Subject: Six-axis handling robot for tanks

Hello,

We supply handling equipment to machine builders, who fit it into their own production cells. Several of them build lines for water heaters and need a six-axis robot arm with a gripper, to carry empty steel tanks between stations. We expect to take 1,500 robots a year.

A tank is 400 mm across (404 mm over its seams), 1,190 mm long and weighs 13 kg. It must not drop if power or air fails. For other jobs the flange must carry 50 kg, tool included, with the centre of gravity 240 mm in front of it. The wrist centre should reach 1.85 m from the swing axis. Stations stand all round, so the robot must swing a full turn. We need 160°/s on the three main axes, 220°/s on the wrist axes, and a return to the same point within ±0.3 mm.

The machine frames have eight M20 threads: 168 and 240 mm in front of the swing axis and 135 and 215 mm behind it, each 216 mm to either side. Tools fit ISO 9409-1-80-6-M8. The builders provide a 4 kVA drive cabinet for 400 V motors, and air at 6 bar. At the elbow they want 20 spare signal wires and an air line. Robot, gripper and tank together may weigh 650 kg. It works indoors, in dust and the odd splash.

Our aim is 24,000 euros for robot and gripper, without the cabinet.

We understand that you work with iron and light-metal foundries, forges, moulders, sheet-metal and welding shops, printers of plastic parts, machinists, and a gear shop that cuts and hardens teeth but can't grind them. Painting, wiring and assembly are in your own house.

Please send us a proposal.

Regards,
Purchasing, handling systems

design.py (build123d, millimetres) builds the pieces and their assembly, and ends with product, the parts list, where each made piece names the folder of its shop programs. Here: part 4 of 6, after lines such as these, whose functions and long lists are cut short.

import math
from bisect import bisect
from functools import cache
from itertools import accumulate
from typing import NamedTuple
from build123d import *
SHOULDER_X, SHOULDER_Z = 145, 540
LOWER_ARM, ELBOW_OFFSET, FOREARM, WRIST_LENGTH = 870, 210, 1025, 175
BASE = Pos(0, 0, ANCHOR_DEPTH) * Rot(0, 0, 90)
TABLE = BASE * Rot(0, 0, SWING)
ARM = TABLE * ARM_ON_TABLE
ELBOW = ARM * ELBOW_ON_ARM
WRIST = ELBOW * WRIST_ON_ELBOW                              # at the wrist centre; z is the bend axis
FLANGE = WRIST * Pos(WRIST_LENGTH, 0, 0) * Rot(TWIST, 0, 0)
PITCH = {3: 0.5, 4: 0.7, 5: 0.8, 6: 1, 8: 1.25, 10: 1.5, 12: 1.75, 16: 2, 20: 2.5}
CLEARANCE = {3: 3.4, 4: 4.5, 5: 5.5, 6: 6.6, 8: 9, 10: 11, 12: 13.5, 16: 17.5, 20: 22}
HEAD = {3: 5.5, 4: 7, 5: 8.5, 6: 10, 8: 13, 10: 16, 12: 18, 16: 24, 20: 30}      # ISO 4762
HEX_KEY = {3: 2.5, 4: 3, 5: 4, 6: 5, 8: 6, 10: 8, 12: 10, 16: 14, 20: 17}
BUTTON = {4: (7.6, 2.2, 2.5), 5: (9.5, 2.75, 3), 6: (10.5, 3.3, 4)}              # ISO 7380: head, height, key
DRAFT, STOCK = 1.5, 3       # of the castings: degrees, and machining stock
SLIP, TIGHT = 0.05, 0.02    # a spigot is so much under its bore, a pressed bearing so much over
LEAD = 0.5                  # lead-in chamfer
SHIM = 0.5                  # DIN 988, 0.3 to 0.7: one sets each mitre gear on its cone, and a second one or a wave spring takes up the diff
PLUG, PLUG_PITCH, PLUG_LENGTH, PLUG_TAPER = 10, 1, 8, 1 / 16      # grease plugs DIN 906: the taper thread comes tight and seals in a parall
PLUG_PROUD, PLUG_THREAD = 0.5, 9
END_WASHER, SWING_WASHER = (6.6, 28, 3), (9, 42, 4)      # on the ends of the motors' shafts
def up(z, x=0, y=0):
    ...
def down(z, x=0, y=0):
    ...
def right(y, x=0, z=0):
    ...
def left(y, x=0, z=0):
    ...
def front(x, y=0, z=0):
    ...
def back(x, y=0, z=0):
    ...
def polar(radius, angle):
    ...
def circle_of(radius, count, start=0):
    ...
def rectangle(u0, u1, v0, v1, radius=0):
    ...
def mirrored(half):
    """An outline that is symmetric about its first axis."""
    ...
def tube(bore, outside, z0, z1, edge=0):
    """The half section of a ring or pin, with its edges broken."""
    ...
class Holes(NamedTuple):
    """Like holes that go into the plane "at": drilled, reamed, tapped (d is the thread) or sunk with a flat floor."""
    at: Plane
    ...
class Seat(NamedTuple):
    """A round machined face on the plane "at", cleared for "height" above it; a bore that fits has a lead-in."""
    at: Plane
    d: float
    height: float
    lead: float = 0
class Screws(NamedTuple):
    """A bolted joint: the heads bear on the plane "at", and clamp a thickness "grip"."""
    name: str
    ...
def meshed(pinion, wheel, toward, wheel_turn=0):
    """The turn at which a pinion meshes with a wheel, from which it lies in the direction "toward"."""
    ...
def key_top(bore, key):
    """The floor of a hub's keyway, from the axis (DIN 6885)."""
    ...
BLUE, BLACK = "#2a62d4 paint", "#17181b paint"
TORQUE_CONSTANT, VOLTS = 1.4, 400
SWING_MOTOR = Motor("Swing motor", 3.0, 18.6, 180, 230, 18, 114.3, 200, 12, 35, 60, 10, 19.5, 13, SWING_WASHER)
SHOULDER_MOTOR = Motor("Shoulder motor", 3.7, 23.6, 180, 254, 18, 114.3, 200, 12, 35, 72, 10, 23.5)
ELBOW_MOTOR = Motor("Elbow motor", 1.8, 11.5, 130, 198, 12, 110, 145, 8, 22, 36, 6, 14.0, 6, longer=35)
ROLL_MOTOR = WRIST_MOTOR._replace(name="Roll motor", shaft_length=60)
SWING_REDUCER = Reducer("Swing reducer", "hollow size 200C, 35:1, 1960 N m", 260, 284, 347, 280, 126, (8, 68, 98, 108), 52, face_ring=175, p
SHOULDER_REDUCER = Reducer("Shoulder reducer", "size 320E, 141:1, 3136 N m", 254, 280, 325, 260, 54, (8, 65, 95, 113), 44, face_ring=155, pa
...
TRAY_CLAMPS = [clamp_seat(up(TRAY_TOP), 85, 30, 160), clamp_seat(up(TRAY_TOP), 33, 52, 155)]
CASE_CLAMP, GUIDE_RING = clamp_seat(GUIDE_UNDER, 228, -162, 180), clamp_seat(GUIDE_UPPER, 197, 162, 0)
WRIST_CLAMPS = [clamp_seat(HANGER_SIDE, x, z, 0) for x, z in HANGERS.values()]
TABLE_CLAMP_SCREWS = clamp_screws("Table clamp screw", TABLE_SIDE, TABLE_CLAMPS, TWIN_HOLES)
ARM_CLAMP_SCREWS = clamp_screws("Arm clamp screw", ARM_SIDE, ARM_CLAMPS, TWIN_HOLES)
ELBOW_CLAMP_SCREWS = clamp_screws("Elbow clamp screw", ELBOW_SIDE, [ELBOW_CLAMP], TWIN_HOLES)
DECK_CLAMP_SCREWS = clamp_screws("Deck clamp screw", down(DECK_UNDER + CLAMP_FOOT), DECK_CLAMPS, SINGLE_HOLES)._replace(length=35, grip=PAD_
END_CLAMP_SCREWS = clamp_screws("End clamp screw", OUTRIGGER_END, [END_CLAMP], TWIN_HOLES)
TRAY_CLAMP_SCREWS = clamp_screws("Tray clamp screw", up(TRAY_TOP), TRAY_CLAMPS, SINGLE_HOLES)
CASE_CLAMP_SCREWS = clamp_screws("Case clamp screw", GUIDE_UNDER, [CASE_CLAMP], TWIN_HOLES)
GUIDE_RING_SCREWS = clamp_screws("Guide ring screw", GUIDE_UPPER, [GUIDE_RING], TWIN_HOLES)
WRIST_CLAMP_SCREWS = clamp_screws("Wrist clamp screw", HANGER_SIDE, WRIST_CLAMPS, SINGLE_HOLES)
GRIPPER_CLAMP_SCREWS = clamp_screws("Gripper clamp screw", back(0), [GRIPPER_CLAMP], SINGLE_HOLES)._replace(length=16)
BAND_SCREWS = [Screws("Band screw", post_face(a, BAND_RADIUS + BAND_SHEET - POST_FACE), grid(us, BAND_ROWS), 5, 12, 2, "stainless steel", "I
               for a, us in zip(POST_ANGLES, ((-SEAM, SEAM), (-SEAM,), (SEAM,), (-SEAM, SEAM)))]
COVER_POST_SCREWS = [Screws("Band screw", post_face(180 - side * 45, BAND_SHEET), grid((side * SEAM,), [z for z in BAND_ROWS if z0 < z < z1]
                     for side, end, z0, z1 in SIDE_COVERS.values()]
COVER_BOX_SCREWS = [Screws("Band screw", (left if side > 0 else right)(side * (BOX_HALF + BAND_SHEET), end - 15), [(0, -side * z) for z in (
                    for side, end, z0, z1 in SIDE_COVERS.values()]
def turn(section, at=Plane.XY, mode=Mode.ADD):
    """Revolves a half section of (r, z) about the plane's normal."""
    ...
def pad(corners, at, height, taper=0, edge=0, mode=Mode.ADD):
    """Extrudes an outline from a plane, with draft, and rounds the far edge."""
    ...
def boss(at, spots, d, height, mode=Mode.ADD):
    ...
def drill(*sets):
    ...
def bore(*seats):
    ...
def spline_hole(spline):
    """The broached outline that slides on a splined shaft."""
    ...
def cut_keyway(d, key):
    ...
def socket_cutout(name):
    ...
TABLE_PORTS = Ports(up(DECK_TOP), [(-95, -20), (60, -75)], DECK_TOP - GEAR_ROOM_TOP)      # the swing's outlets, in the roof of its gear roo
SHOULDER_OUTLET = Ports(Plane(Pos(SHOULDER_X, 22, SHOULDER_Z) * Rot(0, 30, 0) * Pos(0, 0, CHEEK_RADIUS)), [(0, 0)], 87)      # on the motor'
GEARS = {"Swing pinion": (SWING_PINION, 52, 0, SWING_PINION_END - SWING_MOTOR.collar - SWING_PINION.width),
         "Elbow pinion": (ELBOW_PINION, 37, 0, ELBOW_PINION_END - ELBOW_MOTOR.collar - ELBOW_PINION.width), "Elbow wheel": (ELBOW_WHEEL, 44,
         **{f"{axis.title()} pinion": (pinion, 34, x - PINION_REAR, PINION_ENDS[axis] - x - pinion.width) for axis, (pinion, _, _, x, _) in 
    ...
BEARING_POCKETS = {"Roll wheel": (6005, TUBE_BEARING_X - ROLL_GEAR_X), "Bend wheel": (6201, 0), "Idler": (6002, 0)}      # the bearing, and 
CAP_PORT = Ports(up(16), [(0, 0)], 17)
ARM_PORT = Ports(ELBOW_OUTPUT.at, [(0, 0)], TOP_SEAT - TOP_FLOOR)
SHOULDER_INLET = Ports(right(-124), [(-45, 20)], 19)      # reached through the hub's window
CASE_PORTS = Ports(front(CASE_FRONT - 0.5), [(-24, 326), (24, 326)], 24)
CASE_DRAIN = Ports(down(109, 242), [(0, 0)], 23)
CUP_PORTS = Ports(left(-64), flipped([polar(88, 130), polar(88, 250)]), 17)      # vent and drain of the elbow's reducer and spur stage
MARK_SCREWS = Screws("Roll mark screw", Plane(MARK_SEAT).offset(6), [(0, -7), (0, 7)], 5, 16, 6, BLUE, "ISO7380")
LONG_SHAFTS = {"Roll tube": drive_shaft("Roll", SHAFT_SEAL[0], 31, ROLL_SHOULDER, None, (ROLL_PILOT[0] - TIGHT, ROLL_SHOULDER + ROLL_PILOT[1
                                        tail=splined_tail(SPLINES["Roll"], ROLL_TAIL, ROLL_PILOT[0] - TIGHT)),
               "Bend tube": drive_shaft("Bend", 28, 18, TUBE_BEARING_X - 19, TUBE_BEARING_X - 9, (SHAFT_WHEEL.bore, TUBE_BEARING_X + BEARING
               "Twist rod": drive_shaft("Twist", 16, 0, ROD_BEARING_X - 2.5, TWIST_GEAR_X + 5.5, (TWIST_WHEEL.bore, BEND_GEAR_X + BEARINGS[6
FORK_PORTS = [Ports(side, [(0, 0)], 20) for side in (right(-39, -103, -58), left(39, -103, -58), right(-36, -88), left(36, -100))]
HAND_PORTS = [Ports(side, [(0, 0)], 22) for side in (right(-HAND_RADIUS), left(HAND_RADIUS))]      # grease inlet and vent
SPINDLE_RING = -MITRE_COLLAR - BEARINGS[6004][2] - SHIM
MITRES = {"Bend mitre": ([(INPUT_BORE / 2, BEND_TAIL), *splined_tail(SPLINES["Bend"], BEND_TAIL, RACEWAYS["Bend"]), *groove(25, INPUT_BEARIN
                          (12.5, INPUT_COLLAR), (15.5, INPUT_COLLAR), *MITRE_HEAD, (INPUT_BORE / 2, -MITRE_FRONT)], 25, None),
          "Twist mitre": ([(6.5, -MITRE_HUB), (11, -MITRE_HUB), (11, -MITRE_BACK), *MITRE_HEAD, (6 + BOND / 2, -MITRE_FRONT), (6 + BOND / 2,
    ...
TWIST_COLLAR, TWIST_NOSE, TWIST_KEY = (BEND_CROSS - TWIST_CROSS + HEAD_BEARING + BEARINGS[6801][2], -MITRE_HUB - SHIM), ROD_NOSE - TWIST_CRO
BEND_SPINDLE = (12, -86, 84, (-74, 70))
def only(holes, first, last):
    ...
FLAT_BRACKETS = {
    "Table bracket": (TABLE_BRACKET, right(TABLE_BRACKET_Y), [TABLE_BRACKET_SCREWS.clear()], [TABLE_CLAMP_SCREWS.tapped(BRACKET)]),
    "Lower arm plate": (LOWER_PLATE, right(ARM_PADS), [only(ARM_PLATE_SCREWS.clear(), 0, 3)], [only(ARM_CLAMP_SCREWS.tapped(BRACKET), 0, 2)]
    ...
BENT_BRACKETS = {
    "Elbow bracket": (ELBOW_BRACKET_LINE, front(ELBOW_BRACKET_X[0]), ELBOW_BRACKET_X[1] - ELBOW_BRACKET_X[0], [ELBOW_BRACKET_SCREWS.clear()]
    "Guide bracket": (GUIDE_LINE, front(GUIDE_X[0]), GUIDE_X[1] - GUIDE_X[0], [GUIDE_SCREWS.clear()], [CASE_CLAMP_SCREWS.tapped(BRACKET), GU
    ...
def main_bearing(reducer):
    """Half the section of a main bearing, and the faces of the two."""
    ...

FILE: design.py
def carrier(reducer, play):
    """The half section of the output, which steps down inside a narrow spigot."""
    r, neck, step, end = reducer.hub / 2 + play, min(reducer.hub, reducer.spigot - 16) / 2 + play, -reducer.steps[2] - play, -reducer.steps[3]
    end += 4 - play if reducer is SHOULDER_REDUCER else 0
    return [(0, 0), (r - LEAD, 0), (r, -LEAD), *([(r, step), (neck, step)] if neck < r else []), (neck, end), (0, end)]


def input_race(reducer, play=0):
    return tube(0, reducer.bore + 4 + play, INPUT_RACE - play, INPUT_RACE + 6 + play)


def o_ring_seat(reducer):
    return reducer.spigot / 2 - 0.8 * O_RING, -reducer.steps[2] - 5


def make_reducer_case(reducer, holes):
    face, flange, spigot, end = (-step for step in reducer.steps)
    nose, rear, (size, races) = (reducer.nose - SLIP) / 2, (reducer.spigot - SLIP) / 2, main_bearing(reducer)
    with BuildPart() as case:
        turn([(0, face), (nose - 1, face), (nose, face - 1), (nose, flange), (reducer.flange / 2 - 1, flange), (reducer.flange / 2, flange - 1), (reducer.flange / 2, spigot + 1),
              (reducer.flange / 2 - 1, spigot), (rear, spigot), (rear, end + 1), (rear - 1, end), (0, end)])
        turn(carrier(reducer, 0.05), mode=Mode.SUBTRACT)
        for z in races:
            turn(tube(0, reducer.hub + 2 * size, z, z + 2 * size), mode=Mode.SUBTRACT)
        turn(tube(0, reducer.hub + 2 * size, face - size - 1, face), mode=Mode.SUBTRACT)
        if reducer.kg > 10:
            r, z = o_ring_seat(reducer)
            turn(tube(2 * r, reducer.flange, z - 2, z + 2), mode=Mode.SUBTRACT)
        if reducer is SHOULDER_REDUCER:
            drill(SHOULDER_WINDOWS)
        drill(*holes)
    return case.part


def make_reducer_output(reducer, holes):
    size, races = main_bearing(reducer)
    with BuildPart() as output:
        turn(carrier(reducer, -SLIP / 2))
        turn(tube(0, reducer.bore, -reducer.steps[3], 0), mode=Mode.SUBTRACT)
        turn(input_race(reducer, 0.1), mode=Mode.SUBTRACT)
        for z in races:
            turn(tube(reducer.hub - size - 0.06, reducer.flange, z - 0.03, z + 2 * size + 0.03), mode=Mode.SUBTRACT)
        if reducer in (BEND_REDUCER, TWIST_REDUCER):
            turn(tube(14 * (reducer is BEND_REDUCER), HUB_PILOT[0] - SLIP, -4, HUB_PILOT[1], LEAD))
        if reducer is ROLL_REDUCER:
            turn(tube(38, 50, -4, 0))
        if reducer.face_ring:
            turn(tube(reducer.face_ring - 1, reducer.face_ring + 7, -0.8 * O_RING, 0), mode=Mode.SUBTRACT)
        if reducer.passages:
            drill(Holes(Plane.XY, circle_of(reducer.passages, 3, PASSAGE_ANGLE), reducer.passage, reducer.steps[3]))
        if reducer is ELBOW_REDUCER:
            boss(Plane.XY, [(0, 0)], ELBOW_WELL[0], -ELBOW_WELL[1], Mode.SUBTRACT)
        drill(*holes)
    return output.part


def make_reducer_bearing(reducer):
    size, _ = main_bearing(reducer)
    with BuildPart() as bearing:
        turn(tube(reducer.hub - size, reducer.hub + 2 * size, 0, 2 * size, LEAD))
    return bearing.part


def make_seal(shaft, outside, width):
    """A lip seal, with its lip drawn as it stands free."""
    r, R = shaft / 2, outside / 2
    lip = r - min(1, (R - r) * 0.13)
    with BuildPart() as seal:
        turn([(r + 0.5, width), (R, width), (R, 0), (R - (R - r) * 0.25, 0), (R - (R - r) * 0.3, width * 0.7), (r + (R - r) * 0.4, width * 0.7), (r + (R - r) * 0.35, width * 0.1), (lip, width * 0.2), (lip, width * 0.35)])
    return seal.part


def make_swing_input():
    top = BASE_TOP - CENTRE_GEAR_Z
    with BuildPart() as sleeve:
        turn(tube(0, SWING_REDUCER.bore - 0.1, top, -12))
        turn(tube(0, CENTRE_GEAR.bore - SLIP, top - 8, top + 1, LEAD))
        turn(input_race(SWING_REDUCER))
        drill(Holes(Plane.XY, [(0, 0)], CABLE_TUBE + 6, 8 - top), CENTRE_SCREWS.tapped().seen_from(SWING_SEAT))
    return sleeve.part


def make_elbow_input():
    stub = TOP_SEAT - ELBOW_GEAR_Y + 4
    with BuildPart() as shaft:
        turn(tube(0, ELBOW_REDUCER.bore - 0.1, stub, -10))
        turn(tube(0, ELBOW_WHEEL.bore + 2 * TIGHT, stub - 21, stub + 1, LEAD))
        turn(input_race(ELBOW_REDUCER))
        pad(rectangle(-4, 4, stub - 19, stub - 1, 4), front(0), key_top(ELBOW_WHEEL.bore, ELBOW_WHEEL.key) - 0.3)
    return shaft.part


def make_input_sleeve(reducer, shaft, key):
    with BuildPart() as sleeve:
        turn(tube(0, reducer.bore - 0.1, 4.5 - reducer.steps[3], -5, LEAD))
        turn(input_race(reducer))
        bore(Seat(up(-reducer.steps[3]), shaft, reducer.steps[3] - 5, 1))
        cut_keyway(shaft, key)
    return sleeve.part


def make_roll_input():
    cup, end = NEEDLES["Bend"][1] - 2 * TIGHT, SPLINE_ENDS["Roll"] - ROLL_FACE
    rear = end - SPLINES["Roll"].width
    with BuildPart() as sleeve:
        turn(tube(cup, ROLL_REDUCER.bore - 0.1, rear, -5, LEAD))
        turn(tube(cup, ROLL_REDUCER.bore + 4, INPUT_RACE, INPUT_RACE + 6))
        pad(spline_hole(SPLINES["Roll"]), up(rear), end + SPLINE_GAP - rear, mode=Mode.SUBTRACT)
    return sleeve.part


def make_o_ring(inside):
    with BuildPart() as ring:
        Torus((inside + O_RING) / 2, O_RING / 2)
    return ring.part


# ---------------------------------------------------------------- bought: standard parts
@cache
def make_screw(standard, m, length):
    head, height, key = BUTTON[m] if standard == "ISO7380" else (HEAD[m], m, HEX_KEY[m])
    tip = min(0.6, 0.12 * m)
    crown = [(head / 2, height * 0.15), (head * 0.4, height * 0.65), (key * 0.62, height)] if standard == "ISO7380" else [(head / 2, height * 0.9), (head * 0.45, height)]
    with BuildPart() as screw:
        turn([(0, -length), (m / 2 - tip, -length), (m / 2, tip - length), (m / 2, 0), (head / 2, 0), *crown, (0, height)])
        pad(circle_of(key / math.sqrt(3), 6), down(height), height * 0.55, mode=Mode.SUBTRACT)
    return screw.part


def make_set_screw(m, length):
    with BuildPart() as screw:
        turn([(0, -length), (m / 2 - 0.6, -length), (m / 2, 0.6 - length), (m / 2, 0), (0, 0)])
        pad(circle_of(m / 2 / math.sqrt(3), 6), down(0), length * 0.4, mode=Mode.SUBTRACT)
    return screw.part


def make_grease_plug():      # DIN 906
    tip = PLUG_PROUD - PLUG_LENGTH
    with BuildPart() as plug:
        turn([(0, tip), *(((PLUG + z * PLUG_TAPER) / 2, z) for z in (tip, PLUG_PROUD)), (0, PLUG_PROUD)])
        pad(circle_of(PLUG / 2 / math.sqrt(3), 6), down(PLUG_PROUD), PLUG_LENGTH / 2, mode=Mode.SUBTRACT)
    return plug.part


def make_ring(inside, outside, length, edge=0):
    """Dowels, bushes, washers and standoffs."""
    with BuildPart() as ring:
        turn(tube(inside, outside, 0, length, edge))
    return ring.part


def ball_track(number, play=0):
    """The inner ring's outside, with the groove that the balls run in."""
    d, outside, width = BEARINGS[number]
    r = d / 2 + 0.16 * (outside - d) + play
    return [(r, 0.3), (r, width * 0.25), (r - width * 0.08, width * 0.42), (r - width * 0.08, width * 0.58), (r, width * 0.75), (r, width - 0.3)]


def make_inner_ring(number):
    (d, _, width), track = BEARINGS[number], ball_track(number)
    with BuildPart() as ring:
        turn([(d / 2 - 0.005, 0), (track[0][0] - 0.3, 0), *track, (track[0][0] - 0.3, width), (d / 2 - 0.005, width)])
    return ring.part


def make_outer_ring(number):
    d, outside, width = BEARINGS[number]
    with BuildPart() as ring:
        turn(tube(outside - 0.3 * (outside - d), outside, 0, width, 0.2))
        turn([(outside / 2 - LEAD, 0.3), *ball_track(number, 0.04), (outside / 2 - LEAD, width - 0.3)])
    return ring.part

def make_grommet():
    r = DRESS_PORT.d / 2
    with BuildPart() as grommet:
        turn([(0, -BOX_WALL - 1), (r, -BOX_WALL - 1, 1), (r, 0), (r + 4, 0), (r + 4, 3, 2), (0, 3)])
        drill(*(Holes(up(3), [(0, v)], d, BOX_WALL + 4) for v, d in DRESS_WAYS.values()))
    return grommet.part


def make_entry_frame():      # its two halves, inserts and gasket are drawn as one solid
    with BuildPart() as frame:
        pad(ENTRY_FRAME, Plane.XY, ENTRY_DEPTH, edge=1)
        drill(ENTRY_SCREWS.clear().seen_from(ENTRY), *(Holes(up(ENTRY_DEPTH), [(u, 0)], d, ENTRY_DEPTH) for u, d in ENTRY_WAYS.values()))
    return frame.part


SHELL_THREADS = SHELL_SCREWS.tapped().seen_from(SOCKET_PLANES["Tool"])


def make_back_shell():
    face, half = down(-BULKHEAD_SHEET), SOCKETS["Tool"][1] / 2 + 5
    with BuildPart() as shell:
        pad(rectangle(-SOCKET_WIDTH / 2, SOCKET_WIDTH / 2, -half, half, 4), face, BACK_SHELL, edge=3)
        pad(circle_of(11, 6), face, BACK_SHELL + 4)
        turn(tube(0, 17, 0, BACK_SHELL + SHELL_GLAND, 2), face)
        pad(socket_cutout("Tool"), face, BACK_SHELL - 3, mode=Mode.SUBTRACT)
        drill(SHELL_THREADS, Holes(face.offset(BACK_SHELL + SHELL_GLAND), [(0, 0)], TOOL_CABLE, BACK_SHELL))
    return shell.part


def make_key():
    with BuildPart() as key:
        pad(rectangle(-KEY / 2, KEY / 2, -KEY_LENGTH / 2, KEY_LENGTH / 2, KEY / 2), front(-KEY_DEPTH), KEY)
    return key.part


@cache
def make_retaining_ring(d):
    """It bears on z = 0, from below."""
    floor, thickness = RINGS[d]
    with BuildPart() as ring:
        with BuildSketch():
            with Locations((0.5, 0)):
                Circle(floor / 2 + max(1.6, d / 10))
            Circle(floor / 2, mode=Mode.SUBTRACT)
            Rectangle(floor, 2, align=(Align.MAX, Align.CENTER), mode=Mode.SUBTRACT)
        extrude(amount=-thickness)
    return ring.part


@cache
def make_shim(d):
    return make_ring(d + 0.1, SHIMS[d], SHIM)


def make_needle_bearing(axis):
    d, outside, width = NEEDLES[axis]
    return make_ring(d + 0.02, outside, width, 0.3)


def make_wave_spring(inside, outside, height):
    angles = range(0, 360, 10)
    rise = [(height - WAVE_SHEET) * (1 - math.cos(math.radians(3 * a))) / 2 for a in angles]
    rims = [Edge.make_spline([Vector(*polar(d / 2, a), z) for a, z in zip(angles, rise)], periodic=True) for d in (inside, outside)]
    with BuildPart() as spring:
        add(Solid.extrude(Face.make_surface_from_curves(*rims), (0, 0, WAVE_SHEET)))
    return spring.part


def make_rod_end():      # its eye lies on the x axis
    with BuildPart() as rod_end:
        turn(tube(0, 20, -78, 0, LEAD))
        turn(tube(0, 50, -12.5, 12.5, 2), front(0))
        turn(tube(0, CRANK_PIN + 0.08, -13, 13), front(0), Mode.SUBTRACT)
    return rod_end.part


def make_pad(size):
    with BuildPart() as block:
        Box(*size, align=(Align.CENTER, Align.CENTER, Align.MIN))
    return block.part


def make_clamp(bores, holes, d_holes=CLEARANCE[5], foot=CLAMP_FOOT):      # it opens on a hinge and latches shut; drawn as one solid
    """A cable clamp on a foot, or two stacked."""
    reach = holes[1][1] + 7
    with BuildPart() as clamp:
        with BuildSketch(Plane.YZ):
            Rectangle(2 * reach, foot, align=(Align.CENTER, Align.MIN))
            Rectangle(26, (CLAMP_LOW, CLAMP_HIGH)[len(bores) - 1], align=(Align.CENTER, Align.MIN))
            for d, height in zip(bores, (CLAMP_LOW, CLAMP_HIGH)):
                with Locations((0, height)):
                    Circle(min(d / 2 + 6, height - 0.5))
            for d, height in zip(bores, (CLAMP_LOW, CLAMP_HIGH)):
                with Locations((0, height)):
                    Circle(d / 2, mode=Mode.SUBTRACT)
        extrude(amount=CLAMP_WIDTH / 2, both=True)
        drill(Holes(up(foot), holes, d_holes, foot))
    return clamp.part


def make_heavy_socket(name):
    (_, screws, cutout, hood, _), half = SOCKETS[name], SOCKET_WIDTH / 2
    with BuildPart() as socket:
        pad(rectangle(-half, half, -screws / 2 - 5, screws / 2 + 5, 4), Plane.XY, 4)
        pad(rectangle(-half, half, -hood / 2, hood / 2, 4), Plane.XY, 16)
        pad(rectangle(-17, 17, 0.5 - cutout / 2, cutout / 2 - 0.5, 2), down(0), 8)
        for x in (half, -half - LEVER_SHEET):      # the locking lever's two cheeks and its grip
            pad([(-9, 6, 4), (9, 6, 4), (14, 18, 4), (hood / 2 + 16, 22), (hood / 2 + 16, 34), (-9, 34, 6)], front(x), LEVER_SHEET)
        pad(rectangle(-half, half, hood / 2 + 11, hood / 2 + 16), up(22), 12)
        drill(Holes(up(4), SOCKET_HOLES[name], CLEARANCE[4], 4))
        pad(rectangle(-17, 17, 6.5 - hood / 2, hood / 2 - 6.5, 3), up(6), 10, mode=Mode.SUBTRACT)
    return socket.part


HOOD_GLAND = Plane((0, -14, 40), (1, 0, 0), (0, -0.6, 0.8))


def make_heavy_plug(name):
    hood, half = SOCKETS[name][3], SOCKET_WIDTH / 2
    with BuildPart() as plug:
        pad(rectangle(-half, half, -hood / 2, hood / 2, 6), up(16), 42, 3, 3)
        pad(rectangle(-17, 17, 6.5 - hood / 2, hood / 2 - 6.5, 3), up(6), 10)
        turn([(0, 0), (16, 0), (16, 34), (13, 35), (13, 52, 3), (0, 52)], HOOD_GLAND)
    return plug.part


def make_earth_bar():
    with BuildPart() as bar:
        Box(*EARTH_BAR, align=(Align.CENTER, Align.CENTER, Align.MIN))
        drill(EARTH_BAR_SCREWS.clear().seen_from(EARTH_BAR_SEAT))
    return bar.part


def make_tube_bush():      # keeps the cables off the steel
    r = TUBE_BORE / 2 - 0.25
    with BuildPart() as bush:
        turn([(r - 2, -25), (r, -25), (r, 0), (r + 2.5, 0), (r + 2.5, 5, 1), (r - 3, 5, 4)])
    return bush.part


def make_panel_socket(thread, collar, height, stem):
    """A round socket or an air union, held in its panel by a nut."""
    with BuildPart() as socket:
        turn(tube(0, thread, -stem, height, LEAD))
        pad(circle_of(collar / 2, 6), Plane.XY, 5)
    return socket.part


def make_lock_nut(thread, collar, height=5):
    with BuildPart() as nut:
        pad(circle_of(collar / 2, 6), down(0), height)
        drill(Holes(Plane.XY, [(0, 0)], thread, height))
    return nut.part


def make_socket_cap(outside, length):
    with BuildPart() as cap:
        turn([(ROUND_SOCKET / 2, 6), (outside / 2, 6), (outside / 2, length, 3), (0, length), (0, 18), (ROUND_SOCKET / 2, 18)])
    return cap.part


def make_battery():
    with BuildPart() as pack:
        pad(rectangle(-37, 37, -8, 8, 3), Plane.XY, 3)
        pad(rectangle(-27, 27, -23, 23, 4), Plane.XY, 18, edge=3)
        drill(BATTERY_SCREWS.clear().seen_from(BATTERY_SEAT))
    return pack.part


def make_coupling():
    with BuildPart() as coupling:
        pad(COUPLING, right(26), 52)
        pad(rectangle(192, 258, -41, 41, 4), up(TRAY_TOP), 5)
        pad(rectangle(214, 236, 28, 45), up(TRAY_TOP), 5, mode=Mode.SUBTRACT)
        pad(rectangle(214, 236, -45, -28), up(TRAY_TOP), 5, mode=Mode.SUBTRACT)
        drill(COUPLING_SCREWS.clear())
    return coupling.part


def make_gripper_unit(name):
    _, _, (depth, width, height) = GRIPPER_UNITS[name]
    with BuildPart() as unit:
        pad(rectangle(-12, 12, -height / 2 - 14, height / 2 + 14, 3), Plane.XY, 4)
        pad(rectangle(-width / 2, width / 2, -height / 2, height / 2, 4), Plane.XY, depth, edge=2)
        for v in (-height / 6, height / 6):
            pad(rectangle(-width, width, v - 1, v + 1), down(depth), 3, mode=Mode.SUBTRACT)
        drill(Holes(up(4), [(0, -height / 2 - 7), (0, height / 2 + 7)], CLEARANCE[5], 4))
    return unit.part


def make_guide_rail():
    width, height, length = RAIL
    with BuildPart() as rail:
        pad(mirrored([(0, width / 2), (9, width / 2), (11, width / 2 - 2), (13, width / 2), (height, width / 2)]), right(CYLINDER_HEAD, GRIPPER_PLATE), length)
        drill(*(only(holes, 0, 9).seen_from(up(RAIL_LEVELS[0])) for holes in (GUIDE_RAIL_SCREWS.clear(), GUIDE_RAIL_SCREWS.sunk(height - GUIDE_RAIL_SCREWS.grip))))
    return rail.part


RUNNER_HOLES = only(CARRIAGE_SCREWS.tapped(), 0, 4).seen_from(up(RAIL_LEVELS[0]))


def make_runner():
    (width, height, length), half = RUNNER, RAIL[0] / 2 + 0.05
    with BuildPart() as runner:
        pad(mirrored([(height, width / 2), (4.5, width / 2), (4.5, half), (9, half), (11, half - 2), (13, half), (RAIL[1] + 0.5, half)]), right(RUNNER_Y + length / 2, GRIPPER_PLATE), length)
        drill(RUNNER_HOLES)
    return runner.part


def oval_piston(play=0):
    return rectangle(-15 - play, 15 + play, -36 - play, 36 + play, 14.9)


def make_cylinder_body():
    thickness, length, width = CYLINDER_BODY
    with BuildPart() as body:
        pad(rectangle(-thickness / 2, thickness / 2, -width / 2, width / 2, 3), right(CYLINDER_HEAD, CYLINDER_X), length)
        pad(oval_piston(0.05), right(CYLINDER_HEAD - 25, CYLINDER_X), JAW_STROKE + 20, mode=Mode.SUBTRACT)
        drill(Holes(right(CYLINDER_HEAD - length, CYLINDER_X), [(0, 0)], CYLINDER_ROD + 0.1, length - 30), CYLINDER_SCREWS.tapped())
    return body.part


def make_cylinder_rod():
    piston = right(CYLINDER_HEAD - 25 - JAW_RESERVE, CYLINDER_X)
    with BuildPart() as rod:
        pad(oval_piston(), piston, 20)
        boss(piston, [(0, 0)], CYLINDER_ROD, piston.origin.Y - CARRIAGE_BACK - CARRIAGE_LUG[0])
        drill(ROD_SCREW.tapped())
    return rod.part


def make_tank():
    def shell(wall):
        half = [(TANK_RADIUS - wall, TANK_END - 62 - wall, 38), (75, TANK_END - wall, 260), (0, TANK_END - wall)]
        return [(r, -z, *rest) for r, z, *rest in reversed(half)] + half
    with BuildPart() as tank:
        turn(shell(0))
        for z in (-TANK_SHELL, TANK_SHELL):
            turn(tube(0, 2 * TANK_RADIUS + 4, z - 3, z + 3, 1.5))
        turn(tube(0, 20, -TANK_END - 4, TANK_END + 30, 1))
        for angle, d in ((140, 26), (152, 16), (163, 20)):
            boss(Plane(Rot(0, 0, angle) * front(TANK_RADIUS - 5, 0, -425).location), [(0, 0)], d, 17)
        turn(shell(1), mode=Mode.SUBTRACT)
        boss(up(TANK_END - 5), [(0, 0)], 14, 40, Mode.SUBTRACT)
    return tank.part


# ---------------------------------------------------------------- where the pieces sit
def on(frame, plane, spots=((0, 0),)):
    return [frame * plane.location * Pos(*spot) for spot in spots]


def fasten(frame, *joints):
    return [seat * make_screw(screws.standard, screws.m, screws.length) for screws in joints for seat in on(frame, screws.at, screws.spots)]


def stack(frame, *heights):
    return [frame * Pos(0, 0, z) for z in heights]


ALONG_FOREARM = ELBOW * FOREARM_AXIS.location
SHAFTS = ALONG_FOREARM * Rot(0, 0, SHAFT_TURN)
BEND_APEX, TWIST_APEX = WRIST * Pos(BEND_CROSS, 0, 0), WRIST * Pos(TWIST_CROSS, 0, 0)
HALF_PITCH = 180 / WRIST_WHEEL.teeth
TWIST_SLEEVE = WRIST * Rot(0, 0, HALF_PITCH)
TWIST_SPINDLE = WRIST * Plane((0, 0, 0), (0, 0, 1), (-1, 0, 0)).location * Rot(0, 0, -HALF_PITCH)
AXES = ("Swing", "Shoulder", "Elbow", "Roll", "Bend", "Twist")
# the motor, its seat, and the turn of its rotor
MOTORS = {"Swing": (SWING_MOTOR, TABLE * SWING_MOTOR_SEAT.location, 180 - SWING_PINION_TURN), "Shoulder": (SHOULDER_MOTOR, TABLE * SHOULDER_MOTOR_SEAT.location, 0),
          "Elbow": (ELBOW_MOTOR, ELBOW * ELBOW_MOTOR_SEAT.location, ELBOW_PINION_TURN),
          **{axis.title(): (WRIST_MOTORS[axis], ELBOW * WRIST_MOTOR_AT[axis] * Rot(0, 0, sockets), meshed(pinion, wheel, toward, SHAFT_TURN) - sockets)
             for axis, (pinion, wheel, toward, _, sockets) in WRIST_DRIVES.items()}}
MOTOR_SEATS = {axis: seat for axis, (_, seat, _) in MOTORS.items()}
ROTORS = {axis: seat * Rot(0, 0, angle) for axis, (_, seat, angle) in MOTORS.items()}
PINIONS = {"Swing": ROTORS["Swing"] * down(SWING_PINION_END).location, "Elbow": ROTORS["Elbow"] * down(ELBOW_PINION_END).location,
           **{axis.title(): ROTORS[axis.title()] * Pos(0, 0, drive[3] - MOTOR_FACE) for axis, drive in WRIST_DRIVES.items()}}
# the reducer; then frame, seat and holes of its case and of its output
REDUCERS = {"Swing": (SWING_REDUCER, (TABLE, SWING_SEAT, [SWING_CASE.clear()]), (BASE, SWING_SEAT, [SWING_OUTPUT.tapped()])),
            "Shoulder": (SHOULDER_REDUCER, (ARM, left(CHEEK_RIGHT), [SHOULDER_CASE.clear()]), (TABLE, SHOULDER_SEAT, [SHOULDER_OUTPUT.tapped()])),
            "Elbow": (ELBOW_REDUCER, (ELBOW, ELBOW_SEAT, [ELBOW_CASE.clear(), ELBOW_CASE.sunk(11), ELBOW_HOME._replace(at=right(CUP_FACE - 24), d=HOMING_PIN + 1)]), (ARM, right(TOP_SEAT, 0, LOWER_ARM), [ELBOW_OUTPUT.tapped()])),
            "Roll": (ROLL_REDUCER, (ELBOW, ROLL_SEAT, [ROLL_CASE.tapped(17)]), (WRIST, front(FORK_REAR), [ROLL_OUTPUT.clear(), ROLL_OUTPUT.sunk(10)])),
            "Bend": (BEND_REDUCER, (WRIST, BEND_SEAT, [BEND_CASE.clear()]), (WRIST, BEND_SEAT, [BEND_OUTPUT.clear(), BEND_OUTPUT.sunk(7)])),
            "Twist": (TWIST_REDUCER, (WRIST, TWIST_SEAT, [TWIST_CASE.clear()]), (FLANGE, front(FLANGE_BACK), [TWIST_OUTPUT.tapped(), FLANGE_DOWEL]))}
CASES, OUTPUTS = ({axis: row[k][0] * row[k][1].location for axis, row in REDUCERS.items()} for k in (1, 2))
CASE_HOLES, OUTPUT_HOLES = ({axis: [holes.seen_from(row[k][1]) for holes in row[k][2]] for axis, row in REDUCERS.items()} for k in (1, 2))


def main_bearings(axis):
    bearing = make_reducer_bearing(REDUCERS[axis][0])
    return [seat * bearing for seat in stack(CASES[axis], *main_bearing(REDUCERS[axis][0])[1])]


def main_seal(axis):
    reducer = REDUCERS[axis][0]
    size, _ = main_bearing(reducer)
    return CASES[axis] * Pos(0, 0, -reducer.steps[0] - size - 1) * make_seal(reducer.hub - SLIP, reducer.hub + 2 * size, size + 1)


def main_o_ring(axis):
    r, z = o_ring_seat(REDUCERS[axis][0])
    return CASES[axis] * Pos(0, 0, z) * make_o_ring(2 * r)


def face_o_ring(axis):
    return OUTPUTS[axis] * Pos(0, 0, -0.3 * O_RING) * make_o_ring(REDUCERS[axis][0].face_ring)


# number and seats; the shaft and the housings
BALL_BEARINGS = {
    "Trunnion bearing": (6006, on(BALANCER, back(-TRUNNION_SHOULDER)) + on(BALANCER, front(TRUNNION_SHOULDER)), "Balancer drum", ["Outer cheek", "Inner cheek"]),
    "Roll tube bearing": (6908, stack(SHAFTS, SHAFT_BEARING_X), "Roll tube", ["Forearm"]),
    "Rear tube bearing": (6005, stack(SHAFTS, TUBE_BEARING_X), "Bend tube", ["Roll wheel"]),
    "Bend wheel bearing": (6201, stack(SHAFTS, BEND_GEAR_X), "Twist rod", ["Bend wheel"]),
    "Bend input bearing": (6905, stack(SHAFTS, ROLL_FACE), "Bend mitre", ["Wrist fork"]),
    "Rear rod bearing": (6901, stack(SHAFTS, ROD_BEARING_X), "Twist rod", ["Motor plate"]),
    "Twist input bearing": (6801, stack(SHAFTS, FOREARM + BEND_CROSS + HEAD_BEARING), "Twist input", ["Bend mitre"]),
    "Twist nose bearing": (6900, stack(SHAFTS, FOREARM + ROD_NOSE), "Twist input", ["Wrist fork"]),
    "Bend cross bearing": (6004, stack(BEND_APEX, POCKET_FLOOR + 12, POCKET_FLOOR), "Bend cross shaft", ["Wrist fork"] * 2),
    "Twist cross bearing": (6004, stack(TWIST_APEX, POCKET_FLOOR + 12, POCKET_FLOOR), "Twist cross shaft", ["Wrist fork"] * 2),
    "Idler bearing": (6002, stack(TWIST_APEX, BEND_LAYER + 1), "Twist cross shaft", ["Idler"]),
    "Sleeve bearing": (6004, stack(WRIST, POCKET_FLOOR + 12, POCKET_FLOOR), "Twist sleeve", ["Bend housing"] * 2),
    "Twist spindle bearing": (6004, stack(TWIST_SPINDLE, -MITRE_COLLAR - 12), "Twist spindle", ["Bend housing"]),
    "Twist tail bearing": (6302, stack(TWIST_SPINDLE, -BARREL_FLOOR), "Twist spindle", ["Bend housing"]),
    "Bend spindle bearing": (6801, stack(WRIST, BEND_SPINDLE[1]), "Bend spindle", ["Wrist cover"]),
    "Support bearing": (6812, stack(WRIST, POCKET_FLOOR), "Bend housing", ["Wrist fork"])}
MITRE_SEATS = {"Bend mitre": SHAFTS * Pos(0, 0, FOREARM + BEND_CROSS), "Twist mitre": SHAFTS * Pos(0, 0, FOREARM + TWIST_CROSS), "Bend cross shaft": BEND_APEX,
               "Twist cross shaft": TWIST_APEX, "Twist sleeve": TWIST_SLEEVE, "Twist spindle": TWIST_SPINDLE}
KEYS = [*((name, SHAFTS * Pos(d / 2, 0, z)) for name, (_, _, d, z) in LONG_SHAFTS.items() if z), *(("Bend spindle", WRIST * Pos(BEND_SPINDLE[0] / 2, 0, z)) for z in BEND_SPINDLE[3]),
        *((name, MITRE_SEATS[name] * Pos(d / 2, 0, z)) for name, (_, d, z) in MITRES.items() if z), ("Twist input", MITRE_SEATS["Twist mitre"] * Pos(6, 0, TWIST_KEY))]
SHIMMED = ("Bend cross shaft", "Twist cross shaft", "Twist sleeve", "Twist spindle")
BACKING_SHIMS = [TWIST_SLEEVE * Pos(0, 0, POCKET_FLOOR - SHIM), TWIST_SPINDLE * Pos(0, 0, SPINDLE_RING)]      # each makes up 1 mm with its shaft's mitre shim


def rings(name, make):
    number, seats, _, _ = BALL_BEARINGS[name]
    ring = make(number)
    return [seat * ring for seat in seats]


STOP_BLOCKS = [BASE * Pos(STOP_BLOCK_AT[0], side * STOP_BLOCK_AT[1], LID_TOP) for side in (1, -1)]
STOP_PADS = [block * side.location for block, side in zip(STOP_BLOCKS, (right(-STOP_NOSE, *STOP_PAD_AT), left(STOP_NOSE, *STOP_PAD_AT)))]
SOCKET_SEATS = {name: BASE * plane.location for name, plane in SOCKET_PLANES.items()}
# seat, and the sheet under it
ROUND_SOCKETS = [(on(BASE, PANEL, [USER_SOCKET])[0], PANEL_SHEET), (on(ELBOW, up(TRAY_TOP), [ELBOW_SOCKET])[0], BRACKET)]
UNIONS = [(seat, PANEL_SHEET) for seat in on(BASE, PANEL, AIR_INLETS)] + [(seat, BULKHEAD_SHEET) for seat in on(BASE, BULKHEAD, TOOL_AIR)] + [(on(ELBOW, up(TRAY_TOP), [ELBOW_AIR])[0], BRACKET)]
SOCKET_SIZE, UNION_SIZE = (ROUND_SOCKET, 36, 18, 14), (UNION, 25, 26, 20)      # thread, collar, height, stem
TWIN_CLAMPS, TWIN_GUIDES = [TABLE * TABLE_CLAMPS[0], ARM * ARM_CLAMPS[0]], [ARM * ARM_CLAMPS[1], ELBOW * ELBOW_CLAMP]
CABLE_CLAMPS = [TABLE * TABLE_CLAMPS[1], ELBOW * CASE_CLAMP]
HARNESS_CLAMP, ENTRY_SEAT = TABLE * DECK_CLAMPS[0], BASE * ENTRY.location
CLAMPS = [ELBOW * seat for seat in TRAY_CLAMPS] + [WRIST * seat for seat in WRIST_CLAMPS]
WIDE_CLAMPS = [ELBOW * END_CLAMP, ELBOW * GUIDE_RING]
PLUGGED = {"Base": (BASE, SWING_INLET), "Turntable": (TABLE, TABLE_PORTS, SHOULDER_OUTLET), "arm top": (ARM, ARM_PORT), "arm hub": (ARM, SHOULDER_INLET), "Elbow housing": (ELBOW, CASE_PORTS, CASE_DRAIN, CUP_PORTS),
           "Wrist fork": (WRIST, *FORK_PORTS), "Bend housing": (WRIST, *HAND_PORTS), **{f"cap {k}": (TABLE * cap.location, CAP_PORT) for k, cap in enumerate(CAP_SEATS, 1)}}
GREASE_PLUGS = [(place, seat) for place, (frame, *sets) in PLUGGED.items() for ports in sets for seat in on(frame, ports.at, ports.spots)]


def buffer_seats(axis, angles, radii, height, turned, draft):
    """The pads on the two ends of a block that lies between two angles about an axis."""
    return [axis * right(ARM_PARTING).location * Rot(0, 0, a) * Pos(sum(radii) / 2, way * BUFFER[2]) * Rot(way * draft, 0, 0) * side(0, 0, -height).location * Rot(0, 0, turned)
            for a, side, way in zip(angles, (right, left), (1, -1))]

BUFFERS = [*buffer_seats(TABLE * Pos(SHOULDER_X, 0, SHOULDER_Z), SHOULDER_STOPS, SHOULDER_STOP_RADII, BUFFER[0] / 2, 90, 0),
           *buffer_seats(ARM * Pos(0, 0, LOWER_ARM), ELBOW_STOPS, ELBOW_STOP_RADII, RIB_TOP - ARM_PARTING - BUFFER[1] / 2, 0, DRAFT)]
FINGERS = [GRIPPER * Pos(*TANK_AT, z) * Rot(flip, 0, 0) for flip in (0, 180) for z in JAW_LEVELS]
UNIT_SEATS = {name: GRIPPER * back(0, y, z).location for name, (y, z, _) in GRIPPER_UNITS.items()}
BAND_JOINTS = BAND_SCREWS + COVER_POST_SCREWS + COVER_BOX_SCREWS


# ---------------------------------------------------------------- parts list
IRON, CAST_ALLOY, ALLOY, STEEL, GEAR_STEEL, SHEET, SHAFTING = "ductile iron", "aluminium A356", "aluminium 6061-T6", "steel C45", "case-hardening steel 16MnCr5", "mild steel S235", "hardened shaft steel"
MADE = [(IRON, BLUE, ["Base", "Turntable", "Lower arm", "Outer cheek", "Inner cheek", "Balancer drum", "Bend housing"]),
        (CAST_ALLOY, BLUE, ["Elbow housing", "Forearm", "Wrist fork"]),
        (ALLOY, BLUE, ["Motor plate", "Roll housing", "Roll mark", "Wrist cover", "Bend cap"]),
        (STEEL, BLUE, ["Stop block", "Zero post", "Trunnion cap", "Drum lid", "Drum cap"]),
        (STEEL, "steel", ["Cable tube"]), (STEEL, "zinc steel", ["Stop pivot"]),
        (STEEL, "blackened steel", ["Spring plate", "Tool flange", "Band post"]),
        (GEAR_STEEL, "steel", ["Crank pin", "Centre gear", *GEARS, *MITRES, "Twist input"]),
        (SHAFTING, "steel", ["Balancer rod"]),
        (SHEET, BLUE, ["Skirt", "Stop plate"]), ("wear steel 450 HB", BLUE, ["Stop lever"]),
        (SHEET, BLACK, ["Band", "Bulkhead", *SIDE_COVERS, *FLAT_BRACKETS, *BENT_BRACKETS]),
        (SHEET, "steel", ["Keeper ring", "Cross keeper", "Tube keeper"]),
        (SHEET, "zinc steel", ["Connector panel", "Floor plate"]),
        (ALLOY, BLACK, ["Tool adapter", "Gripper neck"]),
        (ALLOY, "aluminium", ["Gripper plate", "Jaw block", "Jaw carriage", "Finger"]),
        ("rubber NBR", "black rubber", ["Panel gasket", "Jaw pad"]),
        ("FR4", "green plastic", ["Battery board"]),
        ("alloy steel 42CrMo4", "steel", ["Bend spindle", *LONG_SHAFTS, "Bend coupling", "Twist coupling"])]
BOLTED = {BASE: [ANCHORS, POST_SCREWS, *BAND_JOINTS, SKIRT_SCREWS, ZERO_SCREWS, PANEL_SCREWS, *SOCKET_SCREWS.values(), SHELL_SCREWS, BOARD_SCREWS, BATTERY_SCREWS, BULKHEAD_SCREWS, SPARE_SCREW,
                 *EARTH_SCREWS, EARTH_BAR_SCREWS, STOP_SCREWS, PIVOT_SCREW, SWING_OUTPUT, FLOOR_SCREWS, ENTRY_SCREWS],
          TABLE: [SWING_CASE, SWING_MOTOR_SCREWS, SHOULDER_OUTPUT, SHOULDER_MOTOR_SCREWS, OUTER_CHEEK_SCREWS, INNER_CHEEK_SCREWS, OUTER_CAP_SCREWS, INNER_CAP_SCREWS,
                  CHEEK_SCREWS, TABLE_BRACKET_SCREWS, TABLE_CLAMP_SCREWS, DECK_CLAMP_SCREWS, CENTRE_SCREWS, SWING_PINION_SCREW],
          BALANCER: [PISTON_SCREW, DRUM_SCREWS, DRUM_CAP_SCREWS],
          ARM: [SHOULDER_CASE, ELBOW_OUTPUT, ARM_PLATE_SCREWS, ARM_CLAMP_SCREWS],
          ELBOW: [ELBOW_CASE, ELBOW_MOTOR_SCREWS, PLATE_SCREWS, *WRIST_MOTOR_SCREWS, FOREARM_SCREWS, TUBE_KEEPER_SCREWS, WRIST_SCREWS, MARK_SCREWS, ROLL_CASE, ELBOW_BRACKET_SCREWS, GUIDE_SCREWS, TRAY_SCREWS,
                  OUTRIGGER_SCREWS, COUPLING_SCREWS, ELBOW_CLAMP_SCREWS, END_CLAMP_SCREWS, TRAY_CLAMP_SCREWS, CASE_CLAMP_SCREWS, GUIDE_RING_SCREWS, *PINION_SCREWS.values()],
          WRIST: [ROLL_OUTPUT, CROSS_KEEPER_SCREWS, COVER_SCREWS, BEND_CASE, RAIL_SCREWS, HANGER_SCREWS, WRIST_CLAMP_SCREWS, BEND_OUTPUT, SLEEVE_KEEPER_SCREWS, SPINDLE_KEEPER_SCREWS, TWIST_CASE],
          FLANGE: [TWIST_OUTPUT, TOOL_SCREWS, NECK_SCREWS],
          GRIPPER: [GRIPPER_SCREWS, JAW_BLOCK_SCREWS, CYLINDER_SCREWS, GUIDE_RAIL_SCREWS, UNIT_SCREWS, GRIPPER_CLAMP_SCREWS, *FINGER_SCREWS, CARRIAGE_SCREWS, ROD_SCREW]}
SCREWS = [(frame, screws) for frame, joints in BOLTED.items() for screws in joints]
MOTOR_SHARES = {"housing": (0.3, BLACK), "stator": (0.35, "copper"), "rotor": (0.22, "steel"), "brake": (0.11, "blackened steel"), "encoder": (0.02, "green plastic")}      # of a motor's mass


def xyz(vector):
    return [round(c, 4) + 0.0 for c in vector]


def point(frame, *p):
    return xyz((frame * Pos(*p or (0, 0, 0))).position)


def way(frame, x=0, y=0, z=0):
    return [round(c, 7) + 0.0 for c in (frame * Pos(x, y, z)).position - frame.position]


def thread(male, d, start, end, pitch=None):
    return {"male": male, "d": d, "pitch": pitch or PITCH[d], "from": xyz(start), "to": xyz(end)}


def threads(*sets):
    return [thread(False, holes.d, p, p - holes.at.z_dir * holes.depth) for holes in sets if holes.kind == "tap" for p in holes.points()]


def stud(male, d, z0, z1, pitch=None):
    return [thread(male, d, (0, 0, z0), (0, 0, z1), pitch)]


def bought(name, finish="steel", material="steel", grams=None, tapped=None):
    return {"bought": name, "finish": finish, "material": material, **({"grams": round(grams)} if grams else {}), **({"threads": tapped} if tapped else {})}


def amps(motor):
    return round(motor.torque / TORQUE_CONSTANT, 1)


def parts_list():
    pieces = {name: {"folder": name.lower().replace(" ", "_"), "material": material, "finish": finish} for material, finish, names in MADE for name in names}
    pieces |= {s.name: {"bought": f"{s.standard} M{s.m}x{s.length}", "finish": s.finish} for _, s in SCREWS}
    pieces["Anchor bolt"]["hosted"] = True
    for motor, _, _ in MOTORS.values():
        for part, (share, finish) in MOTOR_SHARES.items():
            name = f"AC servo motor {motor.kilowatts} kW {VOLTS} V, {motor.torque} N m at {amps(motor)} A, up to 4500 rpm, with 24 V brake and absolute encoder"
            tapped = threads(motor.end_screw(Plane.XY, motor.shaft_length).tapped()) if part == "rotor" and motor.collar else None
            pieces[f"{motor.name} {part}"] = bought(name + ", long shaft" * (motor is ROLL_MOTOR), finish, grams=1000 * motor.kg * share, tapped=tapped)
    for axis, (reducer, _, _) in REDUCERS.items():
        name, tapped = f"cycloidal reducer {reducer.rating}", {"case": CASE_HOLES[axis], "output": OUTPUT_HOLES[axis], "input": [CENTRE_SCREWS.tapped().seen_from(SWING_SEAT)] * (axis == "Swing")}
        for part, share in zip(("case", "output", "input", "bearing"), (*reducer.shares, 0, 0)):
            pieces[f"{reducer.name} {part}"] = bought(name, BLUE if part == "case" and axis != "Twist" else "blackened steel", grams=1000 * reducer.kg * share, tapped=threads(*tapped.get(part, [])))
        pieces[f"{reducer.name} seal"] = bought(name, "black rubber", "rubber FKM")
        if axis in AXES[:3]:
            pieces[f"{axis} O-ring"] = bought(f"ORING {2 * o_ring_seat(reducer)[0]:g}x{O_RING}", "black rubber", "rubber NBR")
            pieces[f"{axis} face O-ring"] = bought(f"ORING {reducer.face_ring}x{O_RING}", "black rubber", "rubber NBR")
    for name, (number, _, _, _) in BALL_BEARINGS.items():
        listed = f"BEARING {number}" if BEARINGS[number][0] < 30 and number not in (6302, 6905) else "sealed ball bearing {} 2RS {}x{}x{}".format(number, *BEARINGS[number])
        pieces |= {f"{name} {ring}": bought(listed) for ring in ("inner", "outer")}
    for which, (wire, outside, coils, free) in SPRINGS.items():
        pieces[f"{which.title()} spring"] = bought(f"compression spring, SiCr, shot peened and preset, wound {SPRING_HANDS[which]}-hand, wire {wire}, outside {outside}, {coils} active coils, ground ends, FREE {free}", "blackened steel", "spring steel",
                                                   0.00785 * (coils + 2) * (outside - wire) * (math.pi * wire / 2) ** 2)
    socket, union = "circular panel socket, 24 contacts, M25 thread", "bulkhead air union 3/8 inch, M16 thread"
    cylinder = f"flat air cylinder, bore {CYLINDER_BORE}, stroke {JAW_STROKE}, with two position switches and a sprung rod lock for 1400 N with its own port, free above 3.5 bar"
    guide = "profile rail guide size {}, {} long, with one long ball runner".format(RAIL[0], RAIL[2])
    for (name, (size, *_)), insert, grams in zip(SOCKETS.items(), ("modular insert 500 V: 6 x 40 A to 6 mm2, 20 x 16 A, 8 x 10 A and PE", "insert 42 x 10 A, 250 V", "insert 6 x 16 A, 500 V"), (180, 130, 100)):
        pieces[f"{name} socket"] = bought(f"heavy-duty socket size {size} with locking lever and {insert}", "aluminium", "aluminium", grams)
        pieces[f"{name} plug"] = bought(f"heavy-duty hood size {size} with insert and gland", "aluminium", "aluminium", 2 * grams)
    for name, d in (("Rod ring", 12), ("Cross shaft ring", 15), ("Sleeve ring", 20), ("Bend input ring", 25), ("Roll tube ring", 40)):
        pieces[name] = bought(f"retaining ring DIN 471 {d}x{RINGS[d][1]}", "blackened steel", "spring steel") | {"flexible": True}
    for name, d in (("Twist mitre shim", 12), ("Spindle shim", 15), ("Cross shaft shim", 15), ("Mitre shim", 20), ("Backing shim", 20), ("Bend mitre shim", 25)):
        pieces[name] = bought(f"shim ring DIN 988 {d}x{SHIMS[d]}x{SHIM}")
    for axis, size in NEEDLES.items():
        pieces[f"{axis} needle bearing"] = bought("drawn cup needle bearing HK {0}{2} 2RS, {0}x{1}x{2}".format(*size))
    return pieces | {
        "Earth bar": bought("earth terminal bar, 8 ways to 10 mm2", "brass", "brass"), "Earth washer": bought("toothed lock washer DIN 6798 A 6.4", "zinc steel", "spring steel"),
        "Tube bush": bought(f"edge bush for a {TUBE_BORE} bore", "black plastic", "polyamide"),
        "Round socket": bought(socket, "chrome", "brass", 70, stud(True, ROUND_SOCKET, 0, -SOCKET_SIZE[3], 1.5)), "Socket nut": bought("lock nut M25x1.5", "chrome", "brass", tapped=stud(False, ROUND_SOCKET, 0, -5, 1.5)),
        "Air union": bought(union, "chrome", "brass", 55, stud(True, UNION, 0, -UNION_SIZE[3], 1.5)), "Union nut": bought("lock nut M16x1.5", "chrome", "brass", tapped=stud(False, UNION, 0, -5, 1.5)),
        "Socket cap": bought("dust cap for a circular socket", "#d8281e plastic", "polyethylene"),
        "Grommet": bought(f"sealing grommet for a {DRESS_PORT.d} hole, with ways of {TOOL_HOSE}, {TOOL_CABLE} and {TOOL_HOSE}", "black rubber", "rubber EPDM"),
        "Entry frame": bought("split cable entry frame IP54 with gasket and clamping inserts {} and {}".format(*(d for _, d in ENTRY_WAYS.values())), "black plastic", "polyamide"),
        "Back shell": bought("rear housing for a heavy-duty socket size 6B, with gasket and M16 gland", "aluminium", "aluminium", tapped=threads(SHELL_THREADS)),
        "Anchor washer": bought("washer ISO 7092 M20", "zinc steel"),
        "Standoff": {"bought": f"STANDOFF M3x{BOARD_STANDOFF}"}, "Battery": bought("lithium thionyl chloride backup battery pack 3.6 V 8 Ah, primary, with leads and fuse", "grey plastic", "ABS", 75),
        **{name: bought("polyurethane buffer pad {}x{}x{}, 95 Shore A".format(*size), "black rubber", "polyurethane rubber") for name, size in (("Stop pad", STOP_PAD), ("Buffer", BUFFER))},
        "Crank set screw": {"bought": "ISO4026 M5x16"}, "Pinion washer": bought("shaft end washer {}x{}x{}".format(*END_WASHER), "blackened steel"),
        **{name: bought(f"wave spring washer for a {BEARINGS[number][1]} bore, {WAVE_SHEET} thick, FREE 2.5", "blackened steel", "spring steel") | {"flexible": True}
           for name, number in (("Wave spring", 6901), ("Nose wave spring", 6900))},
        "Pivot washer": bought("washer ISO 7093 M12", "zinc steel"), "Swing pinion washer": bought("shaft end washer {}x{}x{}".format(*SWING_WASHER), "blackened steel"),
        "Grease plug": bought(f"hexagon socket taper plug DIN 906 M{PLUG}x{PLUG_PITCH}, with dry sealant", "zinc steel", tapped=stud(True, PLUG, 0, PLUG_PROUD - PLUG_LENGTH, PLUG_PITCH)),
        "Tube seal": bought("rotary shaft seal {}x{}x{}".format(*SWING_SEAL), "black rubber", "rubber FKM"), "Shaft seal": bought("rotary shaft seal {}x{}x{}".format(*SHAFT_SEAL), "black rubber", "rubber FKM"),
        "Cheek dowel": {"bought": "ISO2338 8x30"}, "Plate dowel": {"bought": "ISO2338 6x20"}, "Cover dowel": {"bought": "ISO2338 4x12"}, "Tool dowel": {"bought": "ISO2338 8x24"},
        "Stop dowel": bought("hardened dowel pin ISO 8734 {}x{}".format(*STOP_DOWEL)), "Neck dowel": {"bought": "ISO2338 6x20"}, "Flange dowel": {"bought": "ISO2338 6x14"},
        "Rod bush": bought("plain bush 30x34x40", "bronze", "bronze"), "Rod end": bought("rod end 20 with male M20x1.5 thread, ISO 12240-4", "zinc steel", tapped=stud(True, 20, -30, -78, ROD_THREAD[1])),
        "Rod nut": bought("thin lock nut ISO 8675 M20x1.5", "zinc steel", tapped=stud(False, 20, 0, -ROD_NUT[1], ROD_THREAD[1])),
        "Key": bought(f"parallel key DIN 6885 A {KEY}x{KEY}x{KEY_LENGTH}"),
        "Cylinder body": bought(cylinder, "aluminium", "aluminium", 2200, threads(CYLINDER_SCREWS.tapped())), "Cylinder rod": bought(cylinder, grams=900, tapped=threads(ROD_SCREW.tapped())),
        "Guide rail": bought(guide, grams=1120), "Runner": bought(guide, grams=390, tapped=threads(RUNNER_HOLES)),
        "Pressure switch": bought("pressure regulator with two outlets and switch, 24 V", "aluminium", "aluminium", 260), "Valve": bought("5/2 solenoid valve with spring return and inlet check, on its manifold, 24 V 2 W", "dark grey plastic", "aluminium", 620),
        "Sensor box": bought("sensor distribution box, 4 x M8, 24 V", "light grey plastic", "polyamide", 240), "Coupling": bought("multi-coupling for one cable and two air lines", "black plastic", "polyamide", 650),
        "Twin clamp": bought(f"stacked hinged conduit clamp {SLEEVE} and {CONDUIT}", "black plastic", "polyamide"), "Clamp": bought(f"hinged conduit clamp {THIN_CONDUIT}", "black plastic", "polyamide"),
        "Harness clamp": bought(f"stacked hinged clamp {TRUNK} and {DRESS_BUNDLE} with two M5 inserts", "black plastic", "polyamide", tapped=threads(Holes(up(CLAMP_INSERT), SINGLE_HOLES, 5, CLAMP_INSERT, "tap"))),
        "Wide clamp": bought(f"hinged conduit clamp {CONDUIT}", "black plastic", "polyamide"), "Cable clamp": bought(f"hinged cable clamp {SLEEVE}", "black plastic", "polyamide"),
        "Gripper clamp": bought(f"hinged cable clamp {DRESS_BUNDLE}", "black plastic", "polyamide"),
        "Twin guide": bought(f"hinged cable clamp {SLEEVE} with a conduit guide {GUIDE_BORE}", "black plastic", "polyamide"),
        "Tank": bought("water heater tank, 135 litres", "stainless steel", "stainless steel") | {"prop": True}}


# ---------------------------------------------------------------- links and joints
def copies(*items):
    """The names of copies: a piece's name means its first copy, (name, numbers...) those, a bolted joint its screws."""
    names = []
    for item in items:
        if isinstance(item, Screws):
            alike = [screws for _, screws in SCREWS if screws.name == item.name]
            first = sum(len(screws.spots) for screws in alike[:[screws is item for screws in alike].index(True)])
            item = (item.name, *range(first + 1, first + len(item.spots) + 1))
        names += [f"{item[0]}-{k}" for k in item[1:]] if isinstance(item, tuple) else [item if item[0] == "@" or item[-1].isdigit() else f"{item}-1"]
    return names


def motor_parts(axis, parts=("housing", "stator", "brake", "encoder")):
    return [f"{MOTORS[axis][0].name} {part}-{2 if axis == AXES[-1] else 1}" for part in parts]


def rotor(axis):
    return motor_parts(axis, ["rotor"])[0]


def reducer_case(axis):
    return copies(f"{axis} reducer case", (f"{axis} reducer bearing", 1, 2), f"{axis} reducer seal")


def keys(shaft):
    return [f"Key-{k}" for k, (name, _) in enumerate(KEYS, 1) if name == shaft]


def plugs(*places):
    return [f"Grease plug-{k}" for k, (place, _) in enumerate(GREASE_PLUGS, 1) if place in places]

def pinion_fixing(axis):
    if axis in PINION_SCREWS:
        return [("Pinion washer", list(PINION_SCREWS).index(axis) + 1), PINION_SCREWS[axis]]
    return ["Swing pinion washer", SWING_PINION_SCREW]


def links():
    bodies = {
        "base": copies("Base"),
        "turntable": copies("Turntable", *reducer_case("Swing"), "Swing O-ring", "Tube seal", *motor_parts("Swing"), *motor_parts("Shoulder"), "Shoulder reducer output", "Shoulder face O-ring", ("Buffer", 1, 2), "Outer cheek", "Inner cheek",
                            ("Cheek dowel", 1, 2, 3, 4), ("Trunnion cap", 1, 2), *plugs("Turntable", "cap 1", "cap 2"), "Table bracket", "Twin clamp", "Cable clamp", "Harness clamp", *BOLTED[TABLE][:-2]),
        "lower arm": copies("Lower arm", *reducer_case("Shoulder"), "Shoulder O-ring", "Elbow reducer output", "Crank pin", "Crank set screw", "Elbow face O-ring", ("Buffer", 3, 4), *plugs("arm top", "arm hub"),
                            "Lower arm plate", "Upper arm plate", "Twin clamp-2", "Twin guide", *BOLTED[ARM]),
        "upper arm": copies("Elbow housing", *reducer_case("Elbow"), "Elbow O-ring", *(part for axis in AXES[2:] for part in motor_parts(axis)), *plugs("Elbow housing"), "Motor plate", "Wave spring",
                            ("Plate dowel", 1, 2), "Forearm", "Shaft seal", "Tube keeper", "Roll housing", "Roll mark", *reducer_case("Roll"), "Elbow bracket", "Guide bracket", "Tray", "Outrigger", "Coupling", "Round socket-2",
                            "Socket nut-2", "Socket cap-2", "Air union-5", "Union nut-5", "Twin guide-2", "Cable clamp-2", ("Clamp", 1, 2), ("Wide clamp", 1, 2), *BOLTED[ELBOW][:-len(PINION_SCREWS)]),
        "wrist": copies("Wrist fork", "Roll reducer output", *reducer_case("Bend"), "Bend cap", "Wrist cover", ("Cover dowel", 1, 2), "Cross keeper", "Nose wave spring", *plugs("Wrist fork"),
                        "Wrist rail", *HANGERS, ("Clamp", 3, 4), *BOLTED[WRIST][:-4]),
        "hand": copies("Bend housing", "Bend reducer output", *reducer_case("Twist"), ("Keeper ring", 1, 2), *plugs("Bend housing"), *BOLTED[WRIST][-4:]),
        "flange": copies("Tool flange", "Twist reducer output", "Tool adapter", "Tool dowel", "Gripper neck", "Gripper plate", "Jaw block", "Cylinder body", ("Finger", 1, 2), ("Jaw pad", 1, 2, 3, 4), *GRIPPER_UNITS,
                         "Flange dowel", ("Neck dowel", 1, 2, 3, 4), ("Guide rail", 1, 2), "Gripper clamp", "Tank", *BOLTED[FLANGE], *BOLTED[GRIPPER][:-3]),
        "jaw": copies("Jaw carriage", "Cylinder rod", ("Runner", 1, 2), ("Finger", 3, 4), ("Jaw pad", 5, 6, 7, 8), *BOLTED[GRIPPER][-3:]),
        "stop lever": copies("Stop lever"),
        "drum": copies("Balancer drum", "Rod bush", "Drum lid", "Drum cap", DRUM_SCREWS, DRUM_CAP_SCREWS, "Outer spring", "Middle spring", "Inner spring"),
        "rod": copies("Balancer rod", "Spring plate", PISTON_SCREW, "Rod end", "Rod nut"),
        "swing input": copies("Swing reducer input", "Centre gear", CENTRE_SCREWS),
        "shoulder rotor": copies(rotor("Shoulder"), "Shoulder reducer input"),
        "elbow input": copies("Elbow reducer input", "Elbow wheel"),
        "roll tube": copies("Roll tube", "Roll wheel", "Roll tube ring", "Roll reducer input", "Bend needle bearing"),
        "bend tube": copies("Bend tube", "Bend wheel", "Bend coupling", "Bend mitre", "Bend mitre shim", "Bend input ring", "Twist needle bearing"),
        "bend cross shaft": copies("Bend cross shaft", "Cross pinion", "Cross shaft ring", "Mitre shim"),
        "idler": copies("Idler"),
        "bend spindle": copies("Bend spindle", "Spindle wheel", "Bend reducer input"),
        "twist rod": copies("Twist rod", "Twist wheel", "Rod ring", "Twist coupling", "Twist input", "Twist mitre", "Twist mitre shim"),
        "twist cross shaft": copies("Twist cross shaft", "Cross pinion-2", "Cross shaft ring-2", "Mitre shim-2", "Cross shaft shim"),
        "twist sleeve": copies("Twist sleeve", "Sleeve wheel", "Sleeve ring", "Mitre shim-3", "Backing shim"),
        "twist spindle": copies("Twist spindle", "Sleeve ring-2", "Mitre shim-4", "Backing shim-2", "Spindle shim", "Twist reducer input"),
        **{f"{axis.lower()} rotor": copies(rotor(axis), f"{axis} pinion", *pinion_fixing(axis)) for axis in PINIONS}}
    body_of = {name: body for body in bodies.values() for name in body}
    for name, (_, _, shaft, housings) in BALL_BEARINGS.items():
        for k, housing in enumerate(housings, 1):
            body_of[f"{shaft}-1"].append(f"{name} inner-{k}")
            body_of[f"{housing}-1"].append(f"{name} outer-{k}")
    for k, (shaft, _) in enumerate(KEYS, 1):
        body_of[f"{shaft}-1"].append(f"Key-{k}")
    return bodies


def joins():
    seated = [(name, k, shaft, housing) for name, (_, _, shaft, housings) in BALL_BEARINGS.items() for k, housing in enumerate(housings, 1)]
    pressed = [("Tube seal", "Turntable"), ("Shaft seal", "Forearm"), ("Rod bush", "Balancer drum"), ("Tool dowel", "Tool flange"), ("Elbow wheel", "Elbow reducer input"),
               ("Grommet", "Base"), ("Socket cap", "Round socket"), ("Socket cap-2", "Round socket-2"), ("Flange dowel", "Twist reducer output"),
               ("Bend needle bearing", "Roll reducer input"), ("Twist needle bearing", "Bend mitre"),
               *((f"Standoff-{k}", "Connector panel") for k in range(1, 5)), *((f"Key-{k}", shaft) for k, (shaft, _) in enumerate(KEYS, 1)),
               *((f"{dowel} dowel-{k + 1}", seat) for dowel, seat, count in (("Cheek", "Turntable", 4), ("Plate", "Elbow housing", 2), ("Cover", "Wrist fork", 2), ("Stop", "Base", 2), ("Neck", "Gripper neck", 4))
                 for k in range(count)),
               # seals, caps, keys and dowels are sold with their interference, and drawn at their nominal size
               *((f"{name} inner-{k}", shaft) for name, k, shaft, _ in seated), *((f"{name} outer-{k}", housing) for name, k, _, housing in seated if housing in BEARING_POCKETS),
               (rotor("Shoulder"), "Shoulder reducer input"),      # the keyed shaft slides into the reducer's input, which the reducer locates
               *((f"{name} plug", f"{name} socket") for name in SOCKETS)]      # plugged in, and locked by the lever
    # Retaining compound; keys carry the gears' torque. The other outer rings are shut in by a cap or keeper, or float.
    bonded = [("Cable tube", "Base"), ("Tube bush-1", "Cable tube"), ("Tube bush-2", "Cable tube"),
              ("Twist wheel", "Twist rod"), ("Sleeve wheel", "Twist sleeve"), ("Bend wheel", "Bend tube"), ("Bend coupling", "Bend tube"), ("Twist coupling", "Twist rod"), ("Twist mitre", "Twist input"),
              ("Spindle wheel", "Bend spindle"), *((f"{name} outer", BALL_BEARINGS[name][3][0]) for name in ("Bend spindle bearing", "Support bearing"))]
    pads = [*((f"Jaw pad-{k}", f"Finger-{(k + 1) // 2}") for k in range(1, 9)), *((f"Stop pad-{k}", f"Stop block-{k}") for k in (1, 2)),
            *((f"Buffer-{k}", "Turntable" if k < 3 else "Lower arm") for k in range(1, 5))]
    sprung = [("Cross shaft ring-1", "Bend cross shaft"), ("Cross shaft ring-2", "Twist cross shaft"), ("Sleeve ring", "Twist sleeve"), ("Sleeve ring-2", "Twist spindle"),
              ("Rod ring", "Twist rod"), ("Bend input ring", "Bend mitre"), ("Roll tube ring", "Roll tube")]
    return [[*copies(*pair), how] for how, pairs in (("press", pressed), ("glue", bonded + pads), ("snap", sprung)) for pair in pairs]


X, Y, Z = (1, 0, 0), (0, 1, 0), (0, 0, 1)
